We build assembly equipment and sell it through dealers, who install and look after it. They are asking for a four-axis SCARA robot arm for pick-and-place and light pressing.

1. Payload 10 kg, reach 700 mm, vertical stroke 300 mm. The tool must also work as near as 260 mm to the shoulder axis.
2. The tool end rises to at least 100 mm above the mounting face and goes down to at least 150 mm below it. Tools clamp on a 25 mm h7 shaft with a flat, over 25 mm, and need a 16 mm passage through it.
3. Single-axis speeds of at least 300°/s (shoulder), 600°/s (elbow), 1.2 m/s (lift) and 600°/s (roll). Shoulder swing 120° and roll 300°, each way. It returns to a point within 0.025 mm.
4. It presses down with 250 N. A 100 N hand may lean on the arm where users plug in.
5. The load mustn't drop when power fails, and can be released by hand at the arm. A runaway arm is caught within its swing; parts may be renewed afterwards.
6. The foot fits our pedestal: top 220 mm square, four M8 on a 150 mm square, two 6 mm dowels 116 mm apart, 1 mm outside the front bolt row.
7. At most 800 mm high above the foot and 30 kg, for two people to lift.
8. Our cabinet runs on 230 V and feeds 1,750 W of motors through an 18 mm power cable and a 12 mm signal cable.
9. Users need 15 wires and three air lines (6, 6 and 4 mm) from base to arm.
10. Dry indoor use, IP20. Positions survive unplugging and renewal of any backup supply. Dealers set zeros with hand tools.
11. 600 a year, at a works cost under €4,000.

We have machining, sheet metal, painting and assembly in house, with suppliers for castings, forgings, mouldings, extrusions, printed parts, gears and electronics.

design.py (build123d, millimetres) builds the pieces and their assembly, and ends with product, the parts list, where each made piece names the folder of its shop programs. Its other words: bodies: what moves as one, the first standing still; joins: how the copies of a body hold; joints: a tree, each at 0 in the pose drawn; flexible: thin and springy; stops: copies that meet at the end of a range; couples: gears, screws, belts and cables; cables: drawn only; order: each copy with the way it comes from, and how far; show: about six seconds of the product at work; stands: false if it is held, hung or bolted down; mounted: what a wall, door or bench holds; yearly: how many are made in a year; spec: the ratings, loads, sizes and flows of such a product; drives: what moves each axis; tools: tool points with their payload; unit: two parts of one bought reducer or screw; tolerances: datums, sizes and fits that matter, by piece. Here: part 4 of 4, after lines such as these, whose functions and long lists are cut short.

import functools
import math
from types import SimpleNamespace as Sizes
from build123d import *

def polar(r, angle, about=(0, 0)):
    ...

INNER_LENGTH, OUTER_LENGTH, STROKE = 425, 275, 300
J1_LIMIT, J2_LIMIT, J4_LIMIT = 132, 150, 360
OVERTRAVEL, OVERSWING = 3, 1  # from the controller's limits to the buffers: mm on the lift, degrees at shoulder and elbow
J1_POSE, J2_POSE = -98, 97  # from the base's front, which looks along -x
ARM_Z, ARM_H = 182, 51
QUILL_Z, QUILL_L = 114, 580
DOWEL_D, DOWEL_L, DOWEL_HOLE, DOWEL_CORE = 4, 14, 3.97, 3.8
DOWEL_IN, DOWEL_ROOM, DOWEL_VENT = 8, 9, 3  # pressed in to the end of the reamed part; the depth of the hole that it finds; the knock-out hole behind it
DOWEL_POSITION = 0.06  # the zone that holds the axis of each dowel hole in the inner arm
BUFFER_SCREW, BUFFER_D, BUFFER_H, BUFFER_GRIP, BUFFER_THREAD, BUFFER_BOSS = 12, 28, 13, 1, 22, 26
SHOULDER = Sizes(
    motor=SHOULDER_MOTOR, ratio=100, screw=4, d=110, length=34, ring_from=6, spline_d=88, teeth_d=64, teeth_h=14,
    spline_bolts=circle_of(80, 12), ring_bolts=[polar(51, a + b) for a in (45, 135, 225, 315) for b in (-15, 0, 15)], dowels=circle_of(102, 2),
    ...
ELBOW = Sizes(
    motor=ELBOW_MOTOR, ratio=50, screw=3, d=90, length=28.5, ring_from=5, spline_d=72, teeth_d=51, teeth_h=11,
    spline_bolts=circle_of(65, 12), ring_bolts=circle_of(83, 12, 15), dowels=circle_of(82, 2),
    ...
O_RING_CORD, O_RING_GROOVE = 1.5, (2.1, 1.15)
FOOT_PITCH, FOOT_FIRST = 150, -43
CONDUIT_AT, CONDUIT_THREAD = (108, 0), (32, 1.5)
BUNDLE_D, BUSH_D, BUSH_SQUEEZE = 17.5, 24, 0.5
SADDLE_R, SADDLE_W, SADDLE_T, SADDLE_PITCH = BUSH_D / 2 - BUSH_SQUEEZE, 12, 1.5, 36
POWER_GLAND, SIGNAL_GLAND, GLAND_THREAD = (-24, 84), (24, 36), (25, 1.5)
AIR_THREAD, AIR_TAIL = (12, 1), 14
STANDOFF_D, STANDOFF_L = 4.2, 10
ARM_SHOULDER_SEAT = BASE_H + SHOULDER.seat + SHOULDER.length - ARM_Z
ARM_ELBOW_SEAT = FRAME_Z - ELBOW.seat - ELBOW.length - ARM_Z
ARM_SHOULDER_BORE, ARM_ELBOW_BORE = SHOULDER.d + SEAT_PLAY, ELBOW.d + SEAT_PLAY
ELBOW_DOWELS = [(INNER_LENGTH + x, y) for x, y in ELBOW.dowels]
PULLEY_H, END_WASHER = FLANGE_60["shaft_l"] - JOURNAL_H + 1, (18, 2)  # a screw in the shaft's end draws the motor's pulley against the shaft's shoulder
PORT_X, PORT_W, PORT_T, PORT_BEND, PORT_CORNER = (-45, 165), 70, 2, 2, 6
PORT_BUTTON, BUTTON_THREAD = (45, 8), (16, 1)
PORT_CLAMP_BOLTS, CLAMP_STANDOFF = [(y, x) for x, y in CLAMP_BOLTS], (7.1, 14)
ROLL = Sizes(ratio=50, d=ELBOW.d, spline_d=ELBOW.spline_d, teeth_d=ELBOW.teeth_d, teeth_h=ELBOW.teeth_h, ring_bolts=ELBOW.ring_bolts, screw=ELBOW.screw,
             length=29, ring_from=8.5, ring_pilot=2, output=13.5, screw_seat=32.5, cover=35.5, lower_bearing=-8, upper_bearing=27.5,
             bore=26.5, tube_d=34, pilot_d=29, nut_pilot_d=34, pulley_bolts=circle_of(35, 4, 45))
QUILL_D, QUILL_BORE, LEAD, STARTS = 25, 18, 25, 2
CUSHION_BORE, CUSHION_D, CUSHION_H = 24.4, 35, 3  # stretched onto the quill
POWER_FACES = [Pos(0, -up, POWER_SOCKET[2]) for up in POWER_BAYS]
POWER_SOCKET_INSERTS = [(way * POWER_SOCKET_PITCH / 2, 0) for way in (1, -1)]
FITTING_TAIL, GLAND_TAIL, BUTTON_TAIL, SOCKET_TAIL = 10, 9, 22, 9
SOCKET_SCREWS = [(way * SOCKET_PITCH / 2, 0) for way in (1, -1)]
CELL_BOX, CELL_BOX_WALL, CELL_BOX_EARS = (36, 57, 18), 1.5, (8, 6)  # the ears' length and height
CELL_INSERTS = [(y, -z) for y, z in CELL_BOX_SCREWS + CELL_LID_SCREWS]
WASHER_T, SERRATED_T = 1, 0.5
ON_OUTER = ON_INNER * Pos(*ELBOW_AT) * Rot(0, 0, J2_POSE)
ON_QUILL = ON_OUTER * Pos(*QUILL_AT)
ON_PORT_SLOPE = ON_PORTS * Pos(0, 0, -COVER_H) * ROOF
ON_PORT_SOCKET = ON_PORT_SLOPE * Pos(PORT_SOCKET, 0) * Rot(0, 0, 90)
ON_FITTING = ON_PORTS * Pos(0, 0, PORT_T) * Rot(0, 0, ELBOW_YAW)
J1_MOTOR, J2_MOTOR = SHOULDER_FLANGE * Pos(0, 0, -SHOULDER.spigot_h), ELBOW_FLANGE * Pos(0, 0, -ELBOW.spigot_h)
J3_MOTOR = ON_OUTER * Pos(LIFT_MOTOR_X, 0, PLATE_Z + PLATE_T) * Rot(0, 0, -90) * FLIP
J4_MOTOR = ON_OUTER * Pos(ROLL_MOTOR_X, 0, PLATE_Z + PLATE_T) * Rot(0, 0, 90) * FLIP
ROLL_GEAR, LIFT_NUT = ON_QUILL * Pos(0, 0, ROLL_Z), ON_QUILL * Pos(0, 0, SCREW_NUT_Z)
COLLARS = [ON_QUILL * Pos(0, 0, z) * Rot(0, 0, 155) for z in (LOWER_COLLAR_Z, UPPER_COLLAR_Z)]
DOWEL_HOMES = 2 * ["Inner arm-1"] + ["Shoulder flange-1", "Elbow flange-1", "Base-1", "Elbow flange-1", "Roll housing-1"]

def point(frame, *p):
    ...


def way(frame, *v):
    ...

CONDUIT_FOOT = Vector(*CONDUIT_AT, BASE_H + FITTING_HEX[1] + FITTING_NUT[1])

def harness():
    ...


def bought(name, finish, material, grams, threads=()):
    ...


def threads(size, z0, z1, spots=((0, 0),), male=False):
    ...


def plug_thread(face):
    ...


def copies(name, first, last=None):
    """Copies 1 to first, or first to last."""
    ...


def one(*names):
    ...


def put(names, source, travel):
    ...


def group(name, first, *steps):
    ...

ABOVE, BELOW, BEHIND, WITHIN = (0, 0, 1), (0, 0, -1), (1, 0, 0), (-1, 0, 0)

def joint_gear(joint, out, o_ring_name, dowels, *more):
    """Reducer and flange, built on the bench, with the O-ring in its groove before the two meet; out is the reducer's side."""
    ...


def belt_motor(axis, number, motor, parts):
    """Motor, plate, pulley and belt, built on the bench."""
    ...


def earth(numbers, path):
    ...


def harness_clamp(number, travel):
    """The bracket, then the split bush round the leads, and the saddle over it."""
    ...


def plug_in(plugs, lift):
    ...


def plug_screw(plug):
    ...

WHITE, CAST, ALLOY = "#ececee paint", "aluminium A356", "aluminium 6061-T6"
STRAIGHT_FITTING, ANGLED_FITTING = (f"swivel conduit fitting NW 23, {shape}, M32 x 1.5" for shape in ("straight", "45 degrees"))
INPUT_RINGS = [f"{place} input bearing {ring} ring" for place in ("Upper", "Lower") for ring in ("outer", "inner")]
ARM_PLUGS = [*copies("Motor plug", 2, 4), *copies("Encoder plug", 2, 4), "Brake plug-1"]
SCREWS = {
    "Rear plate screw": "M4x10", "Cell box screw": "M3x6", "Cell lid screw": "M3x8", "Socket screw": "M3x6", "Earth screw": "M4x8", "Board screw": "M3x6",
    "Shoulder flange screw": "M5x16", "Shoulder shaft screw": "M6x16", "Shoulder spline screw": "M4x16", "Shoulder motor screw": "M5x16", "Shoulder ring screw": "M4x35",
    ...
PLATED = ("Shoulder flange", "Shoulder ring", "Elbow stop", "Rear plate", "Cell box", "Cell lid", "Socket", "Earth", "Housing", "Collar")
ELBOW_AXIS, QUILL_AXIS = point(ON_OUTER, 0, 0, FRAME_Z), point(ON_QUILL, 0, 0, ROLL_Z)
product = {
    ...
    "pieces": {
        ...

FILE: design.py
        **{name: {"bought": f"ORING {bore}x{O_RING_CORD}", "material": "rubber NBR"}
           for name, bore in zip(("Shoulder lower O-ring", "Shoulder upper O-ring", "Elbow upper O-ring", "Elbow lower O-ring"), (*SHOULDER.o_rings, *ELBOW.o_rings))},
        **{f"{name} motor O-ring": {"bought": "ORING {}x{}".format(*joint.insert_ring), "material": "rubber NBR"} for name, joint in (("Shoulder", SHOULDER), ("Elbow", ELBOW))},
        "Shoulder key": bought("parallel key DIN 6885 A 6 x 6 x 16", "steel", "steel", 4),
        "Key": bought("parallel key DIN 6885 A 5 x 5 x 20", "steel", "steel", 3.7),
        "Stop buffer": bought(f"polyurethane stop buffer {BUFFER_D} x {BUFFER_H} with steel seat", "#cfcfd2 rubber", "TPU", 8),
        "Quill buffer": bought(f"polyurethane buffer ring {CUSHION_BORE} x {CUSHION_D} x {CUSHION_H}", "#3a3a3a rubber", "TPU", 2),
        "Straight conduit fitting": bought(STRAIGHT_FITTING, "black plastic", "PA6", 22, threads(CONDUIT_THREAD, 0, -FITTING_TAIL, male=True)),
        "Straight fitting swivel": bought(STRAIGHT_FITTING, "black plastic", "PA6", 28),
        "Angled conduit fitting": bought(ANGLED_FITTING, "black plastic", "PA6", 19, threads(CONDUIT_THREAD, 0, -FITTING_TAIL, male=True)),
        "Angled fitting swivel": bought(ANGLED_FITTING, "black plastic", "PA6", 42),
        "Conduit locknut": bought("locknut M32 x 1.5", "black plastic", "PA6", 6, threads(CONDUIT_THREAD, 0, 7)),
        "Cable gland": bought("cable gland M25 x 1.5 with strain relief, for 13 to 18 mm", "#d9d9db plastic", "PA6", 20, threads(GLAND_THREAD, 0, -GLAND_TAIL, male=True)),
        "Signal gland": bought("cable gland M25 x 1.5 with strain relief and reducing seal, for 9 to 14 mm", "#d9d9db plastic", "PA6", 22, threads(GLAND_THREAD, 0, -GLAND_TAIL, male=True)),
        "Gland locknut": bought("locknut M25 x 1.5", "#d9d9db plastic", "PA6", 3, threads(GLAND_THREAD, 0, 5)),
        "Air fitting": bought("bulkhead push-in fitting for 6 mm tube, M12 x 1", "nickel", "brass", 14, threads(AIR_THREAD, 0, -AIR_TAIL, male=True)),
        "Small air fitting": bought("bulkhead push-in fitting for 4 mm tube, M12 x 1", "nickel", "brass", 14, threads(AIR_THREAD, 0, -AIR_TAIL, male=True)),
        "Air locknut": bought("locknut M12 x 1", "nickel", "brass", 2, threads(AIR_THREAD, 0, 4)),
        "User socket": bought("D-sub socket, 15 ways, with clinch nuts", "nickel", "steel", 10, threads(3, 0, -5, SOCKET_SCREWS)),
        "Brake release button": bought("push button 24 V 2 A with lamp, M16 x 1", "#f4f4f4 plastic", "PC", 15, threads(BUTTON_THREAD, 0, -12, male=True)),
        "Button locknut": bought("locknut M16 x 1", "nickel", "brass", 4, threads(BUTTON_THREAD, 0, 4)),
        "Motor plug": bought("keyed servo power plug, 3 ways and earth, 250 V 16 A", "black plastic", "PBT-GF30 V0", 6),
        "Encoder plug": bought("keyed encoder plug, 7 ways, screened, 30 V 1 A", "nickel", "zinc", 7),
        "Brake plug": bought("keyed brake plug, 2 ways, 50 V 3 A", "grey plastic", "PBT-GF30 V0", 3),
        "Harness plug": bought("keyed power plug, 20 ways with leading earth, 250 V 10 A", "black plastic", "PBT-GF30 V0", 12),
        "Power socket": bought("power socket, 20 + 4 ways, 250 V 16 A, with M3 inserts", "black plastic", "PBT-GF30 V0", 40,
                               threads(3, 0, 6, POWER_SOCKET_INSERTS) + [thread for face in POWER_FACES for thread in plug_thread(face)]),
        "Backup cell": bought("lithium primary cell ER14505 3.6 V", "#5a3fa0 plastic", "steel", 19),
        "Cell box": bought("panel holder for two AA cells, separately wired, with spring contacts, lead, plug and M3 inserts", "black plastic", "PA6 V0", 16, threads(3, 0, CELL_BOX_EARS[1], CELL_INSERTS)),
        "Earth lug": bought("ring terminal M4, 2.5 mm2", "tin", "copper", 1.5),
        "Serrated washer": bought("serrated lock washer DIN 6798 A 4.3", "zinc steel", "spring steel", 0.2),
        "Harness bush": bought(f"split rubber cable bush {BUSH_D} x {BUNDLE_D} x {SADDLE_W}", "black rubber", "rubber EPDM", 3),
        "Harness saddle": bought(f"two-screw saddle clamp {2 * SADDLE_R:g}, {SADDLE_W} wide", "zinc steel", "steel", 11),
        "Screw lock": bought("D-sub screw lock, hexagon 5, M3 x 6 with UNC 4-40 inside", "nickel", "brass", 1, threads(3, 0, -6, male=True)),
        "Shoulder stop screw": bought("socket screw M12 x 25, grade 12.9", "blackened steel", "steel", 41, threads(12, 0, -25, male=True)),
        "Buffer screw": bought("socket screw M12 x 20, grade 12.9", "blackened steel", "steel", 37, threads(12, 0, -20, male=True)),
        "Plate screw": bought("socket screw M5 x 16 with captive washer, DIN 6900", "zinc steel", "steel", 4.5, threads(5, 0, WASHER_T - 16, male=True)),
        "Pulley end screw": bought("socket screw M5 x 16 with captive washer 18 x 2", "zinc steel", "steel", 7.5, threads(5, 0, END_WASHER[1] - 16, male=True)),
        "Cover screw": bought("socket screw M4 x 12 with captive washer, DIN 6900", "zinc steel", "steel", 2.3, threads(4, 0, WASHER_T - 12, male=True)),
        "Earth nut": {"bought": "ISO4032 M4"}, "Set screw": {"bought": "ISO4026 M4x5"},
        "Bottom screw": {"bought": "ISO10642 M3x10", "finish": "zinc steel"}, "Port plate screw": {"bought": "ISO7380 M4x10", "finish": "zinc steel"},
        "Standoff": {"bought": f"STANDOFF M3x{STANDOFF_L}"}, "Clamp standoff": {"bought": f"STANDOFF M4x{CLAMP_STANDOFF[1]}", "finish": WHITE},
        "Dowel": {"bought": f"ISO2338 {DOWEL_D}x{DOWEL_L}"},
        "Diamond pin": bought(f"diamond locating pin {DOWEL_D} x {DOWEL_L}, hardened and ground, shank m6 x {DOWEL_IN}", "steel", "steel", 1.2),
        **{name: {"bought": f"ISO4762 {size}", "finish": "zinc steel" if name.removesuffix(" screw") in PLATED else "blackened steel"} for name, size in SCREWS.items()},
    },
    "bodies": {
        "base": ["Base-1"],
        "shoulder rotor": one("Shoulder rotor", "Shoulder key", "Shoulder wave generator", "Shoulder shaft screw"),
        "inner arm": [*one("Inner arm", "Shoulder bearing ring", "Shoulder flexspline", "Shoulder upper O-ring", "Elbow bearing ring", "Elbow flexspline", "Elbow lower O-ring",
                           "Stop buffer", "Buffer screw"),
                      *copies("Shoulder ring screw", 12), *copies("Elbow ring screw", 12), *copies("Dowel", 2), *copies("Diamond pin", 2), *copies("Elbow stop screw", 2)],
        "elbow rotor": one("Elbow rotor", "Key", "Elbow wave generator", "Elbow shaft screw"),
        "outer arm": [*one("Outer arm frame", "Elbow flange", "Elbow motor adapter", "Elbow motor O-ring", "Elbow upper O-ring", "Elbow circular spline",
                           "Elbow stator", "Elbow encoder", "Lift stator", "Lift brake", "Lift encoder", "Roll stator", "Roll encoder", "Lift belt", "Roll belt",
                           "Nut support", "Screw nut bearing", "Roll housing", "Roll bearing ring", "Roll flexspline", "Roll input cover",
                           "Steady outer ring", "Upper input bearing outer ring", "Cover", "Port plate", "Port bracket", "Angled conduit fitting", "Conduit locknut", "Brake release button", "Button locknut"),
                      *[f"{name}-{k}" for name in ("Earth screw", "Serrated washer", "Earth lug") for k in (2, 5, 6)], "Earth nut-2", "Dowel-4", *copies("Dowel", 6, 7),
                      "Harness bracket-2", "Harness bush-2", "Harness saddle-2", *copies("Harness bracket screw", 3, 4), *copies("Saddle screw", 3, 4), *copies("Clamp standoff", 2),
                      "Stop buffer-2", "Buffer screw-2", "Small air fitting-2", "User socket-2", *copies("Air fitting", 3, 4), *copies("Air locknut", 4, 6), *copies("Screw lock", 3, 4),
                      *copies("Elbow flange screw", 6), *copies("Elbow spline screw", 12), *copies("Elbow motor screw", 4), *copies("Motor plate", 2), *copies("Motor screw", 8),
                      *copies("Plate screw", 8), *ARM_PLUGS, *map(plug_screw, ARM_PLUGS), *copies("Support screw", 4), *copies("Nut flange screw", 6),
                      *copies("Housing screw", 4), *copies("Roll reducer screw", 12), *copies("Post", 4), *copies("Cover screw", 4), *copies("Port plate screw", 6), *copies("Port bracket screw", 2)],
        "lift rotor": [*one("Lift rotor", "Lift motor pulley", "Set screw", "Pulley end screw"), "Key-2"],
        "screw nut": [*one("Screw nut", "Nut pulley"), *copies("Nut pulley screw", 6)],
        "roll rotor": [*one("Roll rotor", "Roll motor pulley"), "Set screw-2", "Pulley end screw-2", "Key-3"],
        "roll input": [*one("Roll wave generator", "Roll pulley", "Upper input bearing inner ring", "Lower input bearing inner ring"), *copies("Roll pulley screw", 4)],
        "spline nut": [*one("Roll circular spline", "Spline nut", "Steady inner ring", "Lower input bearing outer ring"), *copies("Spline nut screw", 6)],
        "quill": [*one("Quill", "Circlip", "Lower collar", "Upper collar"), *copies("Collar screw", 2), *copies("Quill buffer", 2)],
        "lower swivel": ["Straight fitting swivel-1"],
        "upper swivel": ["Angled fitting swivel-1"],
    },
    # Screws go in with medium thread locker; those that clamp the cover have a nylon patch, and the earth screws a serrated washer
    "joins": [
        ["Shoulder seal-1", "Shoulder seal plate-1", "press"],  # its rubber case is drawn without its oversize
        ["Elbow motor adapter-1", "Elbow stator-1", "glue"],  # retaining compound, which also seals the pilot
        ["Steady outer ring-1", "Roll housing-1", "press"], ["Steady inner ring-1", "Spline nut-1", "glue"],  # a slip fit with retaining compound
        ["Lower collar-1", "Quill-1", "clamp"], ["Upper collar-1", "Quill-1", "clamp"], ["Circlip-1", "Quill-1", "snap"],
        *[[f"Harness saddle-{k}", f"Harness bush-{k}", "clamp"] for k in (1, 2)],
        *[[ring, "Quill-1", "press"] for ring in copies("Quill buffer", 2)], *[[f"Dowel-{k}", home, "press"] for k, home in enumerate(DOWEL_HOMES, 1)],
        *[[pin, "Inner arm-1", "press"] for pin in copies("Diamond pin", 2)],
        # Self-clinching, and drawn without their heads
        *[[stud, "Bottom cover-1", "press"] for stud in copies("Standoff", 4)], *[[stud, "Port plate-1", "press"] for stud in copies("Clamp standoff", 2)],
    ],
    "joints": [
        {"name": "J1", "type": "hinge", "on": "base", "moves": "inner arm", "at": [0, 0, ARM_Z], "axis": ABOVE, "range": [-J1_LIMIT - J1_POSE, J1_LIMIT - J1_POSE]},
        {"name": "J2", "type": "hinge", "on": "inner arm", "moves": "outer arm", "at": ELBOW_AXIS, "axis": ABOVE, "range": [-J2_LIMIT - J2_POSE, J2_LIMIT - J2_POSE]},
        {"name": "J4", "type": "hinge", "on": "outer arm", "moves": "spline nut", "at": QUILL_AXIS, "axis": ABOVE, "range": [-J4_LIMIT, J4_LIMIT]},
        {"name": "J3", "type": "slide", "on": "spline nut", "moves": "quill", "at": QUILL_AXIS, "axis": ABOVE, "range": [-STROKE - OVERTRAVEL, OVERTRAVEL]},
        {"name": "shoulder rotor", "type": "hinge", "on": "base", "moves": "shoulder rotor", "at": J1_MOTOR.position, "axis": ABOVE},
        *[{"name": body, "type": "hinge", "on": "outer arm", "moves": body, "at": place.position, "axis": ABOVE}
          for body, place in (("elbow rotor", J2_MOTOR), ("lift rotor", J3_MOTOR), ("roll rotor", J4_MOTOR), ("screw nut", LIFT_NUT), ("roll input", ROLL_GEAR))],
        # The two swivels turn only as far as the conduit drags them
        {"name": "lower swivel", "type": "hinge", "on": "base", "moves": "lower swivel", "at": CONDUIT_FOOT, "axis": ABOVE, "range": [-40, 205]},
        {"name": "upper swivel", "type": "hinge", "on": "outer arm", "moves": "upper swivel", "at": ON_FITTING.position, "axis": ABOVE, "range": [-80, 250]},
    ],
    # The controller works the lift from 0 to -300, clear of both buffers
    "stops": [{"joint": "J3", "at": OVERTRAVEL, "between": ["Quill buffer-1", "Spline nut-1"]}, {"joint": "J3", "at": -STROKE - OVERTRAVEL, "between": ["Quill buffer-2", "Screw nut-1"]}],
    "couples": [
        {"follows": "shoulder rotor", "drive": "J1", "ratio": -SHOULDER.ratio, "between": ["Shoulder wave generator-1", "Shoulder flexspline-1"], "unit": True},
        {"follows": "elbow rotor", "drive": "J2", "ratio": ELBOW.ratio, "between": ["Elbow wave generator-1", "Elbow flexspline-1"], "unit": True},
        # The screw nut also turns one to one with J4, or the quill would screw itself up or down; a couple has one drive only
        {"follows": "screw nut", "drive": "J3", "ratio": -360 / LEAD, "between": ["Screw nut-1", "Quill-1"], "unit": True},
        {"follows": "lift rotor", "drive": "screw nut", "between": ["Lift motor pulley-1", "Nut pulley-1"], "belt": "Lift belt-1"},
        {"follows": "roll input", "drive": "J4", "ratio": ROLL.ratio + 1, "between": ["Roll wave generator-1", "Roll circular spline-1"], "unit": True},
        {"follows": "roll rotor", "drive": "roll input", "between": ["Roll motor pulley-1", "Roll pulley-1"], "belt": "Roll belt-1"},
    ],
    # The rotary axes are rated by their reducers; the lift by 1.27 N m through 52/40 and the 25 mm lead, at 90%.
    # The lift's peak is for speeding up: the controller holds a push to 250 N. The motors run up to 6000 rpm.
    # The speeds are each axis's own top speed. The controller plans every move for the payload entered: it keeps each reducer under its peak torque,
    # and lifts 10 kg at 10 m/s2 at most, which puts 240 N m on the shoulder's bearing of 258.
    "drives": [
        {"joint": "J1", "by": one("Shoulder stator", "Shoulder rotor"), "rated": 87, "peak": 204, "speed": 360},
        {"joint": "J2", "by": one("Elbow stator", "Elbow rotor"), "rated": 33, "peak": 73, "speed": 720},
        {"joint": "J3", "by": one("Lift stator", "Lift rotor"), "rated": 370, "peak": 1000, "speed": 1350, "brake": True, "with": "J4"},
        {"joint": "J4", "by": one("Roll stator", "Roll rotor"), "rated": 21, "peak": 44, "speed": 705},
    ],
    "tools": [{"on": "Quill-1", "at": point(ON_QUILL, 0, 0, QUILL_Z), "payload_kg": 10}],
    # Supply, all from the cabinet, which holds the breakers. Its two-channel stop circuit has the drivers brake the axes, then takes their torque off and drops the brake;
    # without power or with the release button pressed, the drivers short the windings, so that no axis coasts or falls freely:
    # - 230 V three-phase from four servo drivers, through the upper gland to the power socket: shoulder 4.8 A (14 A peak) by a plug and an orange lead of 4 x 0.75 mm2;
    #   elbow and lift 2.8 A (9 A) and roll 1.5 A (5 A) by the harness plug and one orange lead to each motor's power plug.
    #   Each motor lead has a braid, which ends with its earth core on the earth contact of the plug at either end
    # - 24 V 0.5 A, the same way: the brake output to the brake plug, and the lit release button, which has the cabinet feed the brake while pressed
    # - 5 V 0.5 A and four serial pairs, through the lower gland to the encoder board and its 1 A fuse; one green lead from there to each encoder plug.
    #   Each screen runs from its plug's shell, by its drain wire and the socket's seventh way, to the board's screen plane, which joins the trunk's screen and, by the standoffs, the base
    # - 3.6 V from either bay of the cell box, by one red lead of three cores, to the encoder board, and through that bay's diode and a resistor to the encoders' turn counters
    # - earth, through the upper gland, to a lug each on the base and the rear plate, and to the power socket for the four motors; from a second lug on the base,
    #   with no plug between, to the outer arm frame, and from there by a wire to the port plate's stud
    # - for the user: 15 wires of 24 V 1 A between the two D-sub sockets, and air lines of 6, 6 and 4 mm
    # The two trunks run on to the cabinet, but end here in their glands. The conduit's arch hangs free, but each half is led with its swivel
    "cables": harness(),
    # The harness is made and tested on the bench, in its conduit and on the port plate, with its contacts latched into the plugs after they are drawn through.
    # It is plugged in with the arm open; its free end passes through the cover's window, and its plugs one by one through the base's M32 hole.
    # A clamp under each fitting takes its pull and twist. The steps leave its leads out
    "order": [
        {"put": ["Base-1"]}, put("Dowel-5", ABOVE, 30), *earth((3, 4), [[0, 0, 30], [40, 0, 0]]),
        # Each joint's motor goes in with its wave generator, at the flexspline's toothed end, after the spline's screws
        joint_gear("Shoulder", ABOVE, "Shoulder lower O-ring-1", ["Dowel-3"],
                   group("shoulder motor", one("Shoulder stator", "Shoulder rotor", "Shoulder encoder"),
                         group("seal plate", "Shoulder seal plate-1", put("Shoulder seal-1", ABOVE, 30), put("Shoulder motor O-ring-1", ABOVE, 30)), put("@seal plate", ABOVE, 50),
                         put("Shoulder key-1", way(J1_MOTOR, 1, 0, 0), 60), put("Shoulder wave generator-1", ABOVE, 40), put("Shoulder shaft screw-1", ABOVE, 40)),
                   put("@shoulder motor", BELOW, 70), put(copies("Shoulder motor screw", 4), BELOW, 130)),
        put("@Shoulder gear", ABOVE, 160), put(copies("Shoulder flange screw", 6), ABOVE, 70), *plug_in(one("Motor plug", "Encoder plug"), (100, 0, 0)),
        put(copies("Stop spacer", 2), ABOVE, 60), put(copies("Shoulder stop screw", 2), ABOVE, 70),
        put("Shoulder upper O-ring-1", ABOVE, 30),
        # The setting tool holds each diamond pin with its lands across the arm
        group("inner arm", "Inner arm-1", put(one("Dowel", "Diamond pin"), BELOW, 50), put(["Dowel-2", "Diamond pin-2"], ABOVE, 50),
              put("Stop buffer-1", BELOW, 20), put("Buffer screw-1", BELOW, 30), put(copies("Elbow stop screw", 2), ABOVE, 30)),
        put("@inner arm", ABOVE, 60), put(copies("Shoulder ring screw", 12), ABOVE, 50),
        group(
            "outer arm", "Outer arm frame-1",
            joint_gear("Elbow", BELOW, "Elbow upper O-ring-1", ["Dowel-4", "Dowel-6"]), put("@Elbow gear", BELOW, 40), put(copies("Elbow flange screw", 6), ABOVE, 120),
            put("Stop buffer-2", BELOW, 40), put("Buffer screw-2", BELOW, 50), *earth((5, 6), [[0, 0, 110]]),
            group("roll gear", one("Roll circular spline", "Roll bearing ring", "Roll flexspline", "Roll input cover", "Roll wave generator", *INPUT_RINGS),
                  put("Spline nut-1", BELOW, 30), put(copies("Spline nut screw", 6), BELOW, 80)),
            group("roll unit", "Roll housing-1", put("Dowel-7", ABOVE, 30), put(one("Steady outer ring", "Steady inner ring"), ABOVE, 60),
                  put("@roll gear", ABOVE, 110), put(copies("Roll reducer screw", 12), ABOVE, 50)),
            put("@roll unit", BELOW, 60), put(copies("Housing screw", 4), BELOW, 100),
            # Both motors stand loose, with their belts slack, until the driven pulleys are in; the roll belt goes down through the lift belt's loop
            belt_motor("Lift", 1, J3_MOTOR, ("stator", "rotor", "brake", "encoder")), put("@Lift motor", ABOVE, 120),
            belt_motor("Roll", 2, J4_MOTOR, ("stator", "rotor", "encoder")), put("@Roll motor", ABOVE, 170),
            put("Roll pulley-1", ABOVE, 60), put(copies("Roll pulley screw", 4), ABOVE, 60), put(copies("Plate screw", 5, 8), ABOVE, 110),
            group("lift nut", "Nut support-1", put(one("Screw nut bearing", "Screw nut"), ABOVE, 30), put(copies("Nut flange screw", 6), ABOVE, 70),
                  put("Nut pulley-1", BELOW, 50), put(copies("Nut pulley screw", 6), BELOW, 60)),
            put("@lift nut", ABOVE, 110),
            group("quill", "Quill-1", put("Circlip-1", BELOW, 40), put("Lower collar-1", ABOVE, QUILL_L), put("Collar screw-1", way(COLLARS[0], 0, 1, 0), 40), put("Quill buffer-1", ABOVE, QUILL_L)),
            # The nuts wait on dummy sleeves, which the quill pushes out; the screw nut spins in its bearing meanwhile
            put("@quill", BELOW, QUILL_L), put("Quill buffer-2", ABOVE, 40), put("Upper collar-1", ABOVE, 40), put("Collar screw-2", way(COLLARS[1], 0, 1, 0), 40),
            # The quill is stroked, and draws the support into line within the play of its seat; only then is the support screwed down and the belt tensioned
            put(copies("Support screw", 4), ABOVE, 90), put(copies("Plate screw", 4), ABOVE, 140), put("Elbow lower O-ring-1", BELOW, 40)),
        put("@outer arm", ABOVE, 130), put(copies("Elbow ring screw", 12), BELOW, 60),
        group("elbow motor", one("Elbow stator", "Elbow rotor", "Elbow encoder"), put("Key-1", way(J2_MOTOR, 1, 0, 0), 60), put("Elbow motor adapter-1", BELOW, 40),
              put("Elbow motor O-ring-1", BELOW, 40), put("Elbow wave generator-1", BELOW, 40), put("Elbow shaft screw-1", BELOW, 40)),
        put("@elbow motor", ABOVE, 230), put(copies("Elbow motor screw", 4), ABOVE, 130),
        group("port plate", "Port plate-1", put(copies("Clamp standoff", 2), ABOVE, 20), put(one("Angled conduit fitting", "Angled fitting swivel"), ABOVE, 40),
              put(["Brake release button-1", "Small air fitting-2", *copies("Air fitting", 3, 4), "Earth screw-2"], ABOVE, 40),
              put(["Conduit locknut-1", "Button locknut-1", *copies("Air locknut", 4, 6), "Serrated washer-2"], BELOW, 40), put("Earth lug-2", BELOW, 40), put("Earth nut-2", BELOW, 30),
              put("User socket-2", way(ON_PORT_SOCKET, 0, 0, -1), 30), put(copies("Screw lock", 3, 4), way(ON_PORT_SOCKET, 0, 0, 1), 30), *harness_clamp(2, 40)),
        put("Port bracket-1", ABOVE, 190), put(copies("Port bracket screw", 2), ABOVE, 190),
        *plug_in(["Motor plug-2", "Encoder plug-2"], (0, 0, 50)), *plug_in(["Motor plug-4", "Encoder plug-4"], (0, 0, 50)),
        *plug_in(["Motor plug-3", "Brake plug-1", "Encoder plug-3"], way(ON_OUTER, 0, -30, 0)),
        put(copies("Post", 4), ABOVE, 190), put("@port plate", ABOVE, 50), put(copies("Port plate screw", 4), ABOVE, 14), put(copies("Port plate screw", 5, 6), way(ON_PORT_SLOPE, 0, 0, 1), 14),
        put("Cover-1", ABOVE, 400), put(copies("Cover screw", 4), ABOVE, 150),
        put(one("Straight conduit fitting", "Straight fitting swivel"), ABOVE, 60), *harness_clamp(1, 160),
        group("bottom cover", "Bottom cover-1", put(copies("Standoff", 4), BELOW, 20), put("Encoder board-1", ABOVE, 20), put(copies("Board screw", 4), ABOVE, 20)),
        put("@bottom cover", BELOW, 40), put(copies("Bottom screw", 6), BELOW, 20),
        group("rear plate", "Rear plate-1", put(["Cable gland-1", "Signal gland-1", *copies("Air fitting", 2), "Small air fitting-1", "Earth screw-1"], BEHIND, 40),
              put([*copies("Gland locknut", 2), *copies("Air locknut", 3), "User socket-1", "Serrated washer-1"], WITHIN, 40), put("Earth lug-1", WITHIN, 40), put("Earth nut-1", WITHIN, 30),
              put(one("Cell box", "Power socket"), WITHIN, 40), put([*copies("Screw lock", 2), *copies("Cell box screw", 2), *copies("Socket screw", 2)], BEHIND, 50),
              *plug_in(["Motor plug-5", "Harness plug-1"], (-30, 0, 0))),
        put("@rear plate", BEHIND, 50), put(copies("Rear plate screw", 6), BEHIND, 50),
        put("Backup cell-1", BEHIND, 50), put("Cell lid-1", BEHIND, 50), put(copies("Cell lid screw", 2), BEHIND, 50),
    ],
    "show": [
        {"move": {"J3": -100, "J4": 90}, "seconds": 0.7}, {"move": {"J3": 0}, "seconds": 0.5},
        {"move": {"J1": 140, "J2": -160, "J4": -270, "lower swivel": 120, "upper swivel": 130}, "seconds": 1.7}, {"move": {"J3": -100}, "seconds": 0.6}, {"move": {"J3": 0}, "seconds": 0.5},
        {"move": {"J1": 0, "J2": 0, "J4": 0, "lower swivel": 0, "upper swivel": 0}, "seconds": 1.8},
    ],
    # Each pair of dowel holes is reamed in one set-up with the seat of its reducer
    "tolerances": {"Inner arm": {
        "datums": [[*polar(SHOULDER.d / 2 - 2, 90), ARM_SHOULDER_SEAT], [0, ARM_SHOULDER_BORE / 2, ARM_SHOULDER_SEAT / 2], [*polar(DOWEL_HOLE / 2, 90, SHOULDER.dowels[0]), ARM_SHOULDER_SEAT + DOWEL_IN / 2]],
        "features": [{"at": [x, y, z], "d": DOWEL_HOLE, "size": "H7", "position": DOWEL_POSITION}
                     for spots, z in ((SHOULDER.dowels, ARM_SHOULDER_SEAT + DOWEL_IN / 2), (ELBOW_DOWELS, ARM_ELBOW_SEAT - DOWEL_IN / 2)) for x, y in spots]}},
    "stands": False,
    "mounted": ["Base-1"],
    "spec": {"grams": 24000, "volts": 230, "watts": 1750, "ip": 20, "mates": [["Base-1", f"holes {FOOT_PITCH}"]],
             # The lift's push, and a hand that leans on the port plate's front
             "loads": [{"on": "Quill-1", "newtons": 250, "way": BELOW}, {"on": "Port plate-1", "newtons": 100, "way": BELOW, "at": point(ON_PORT_SLOPE, 40, 0, PORT_T)}]},
}
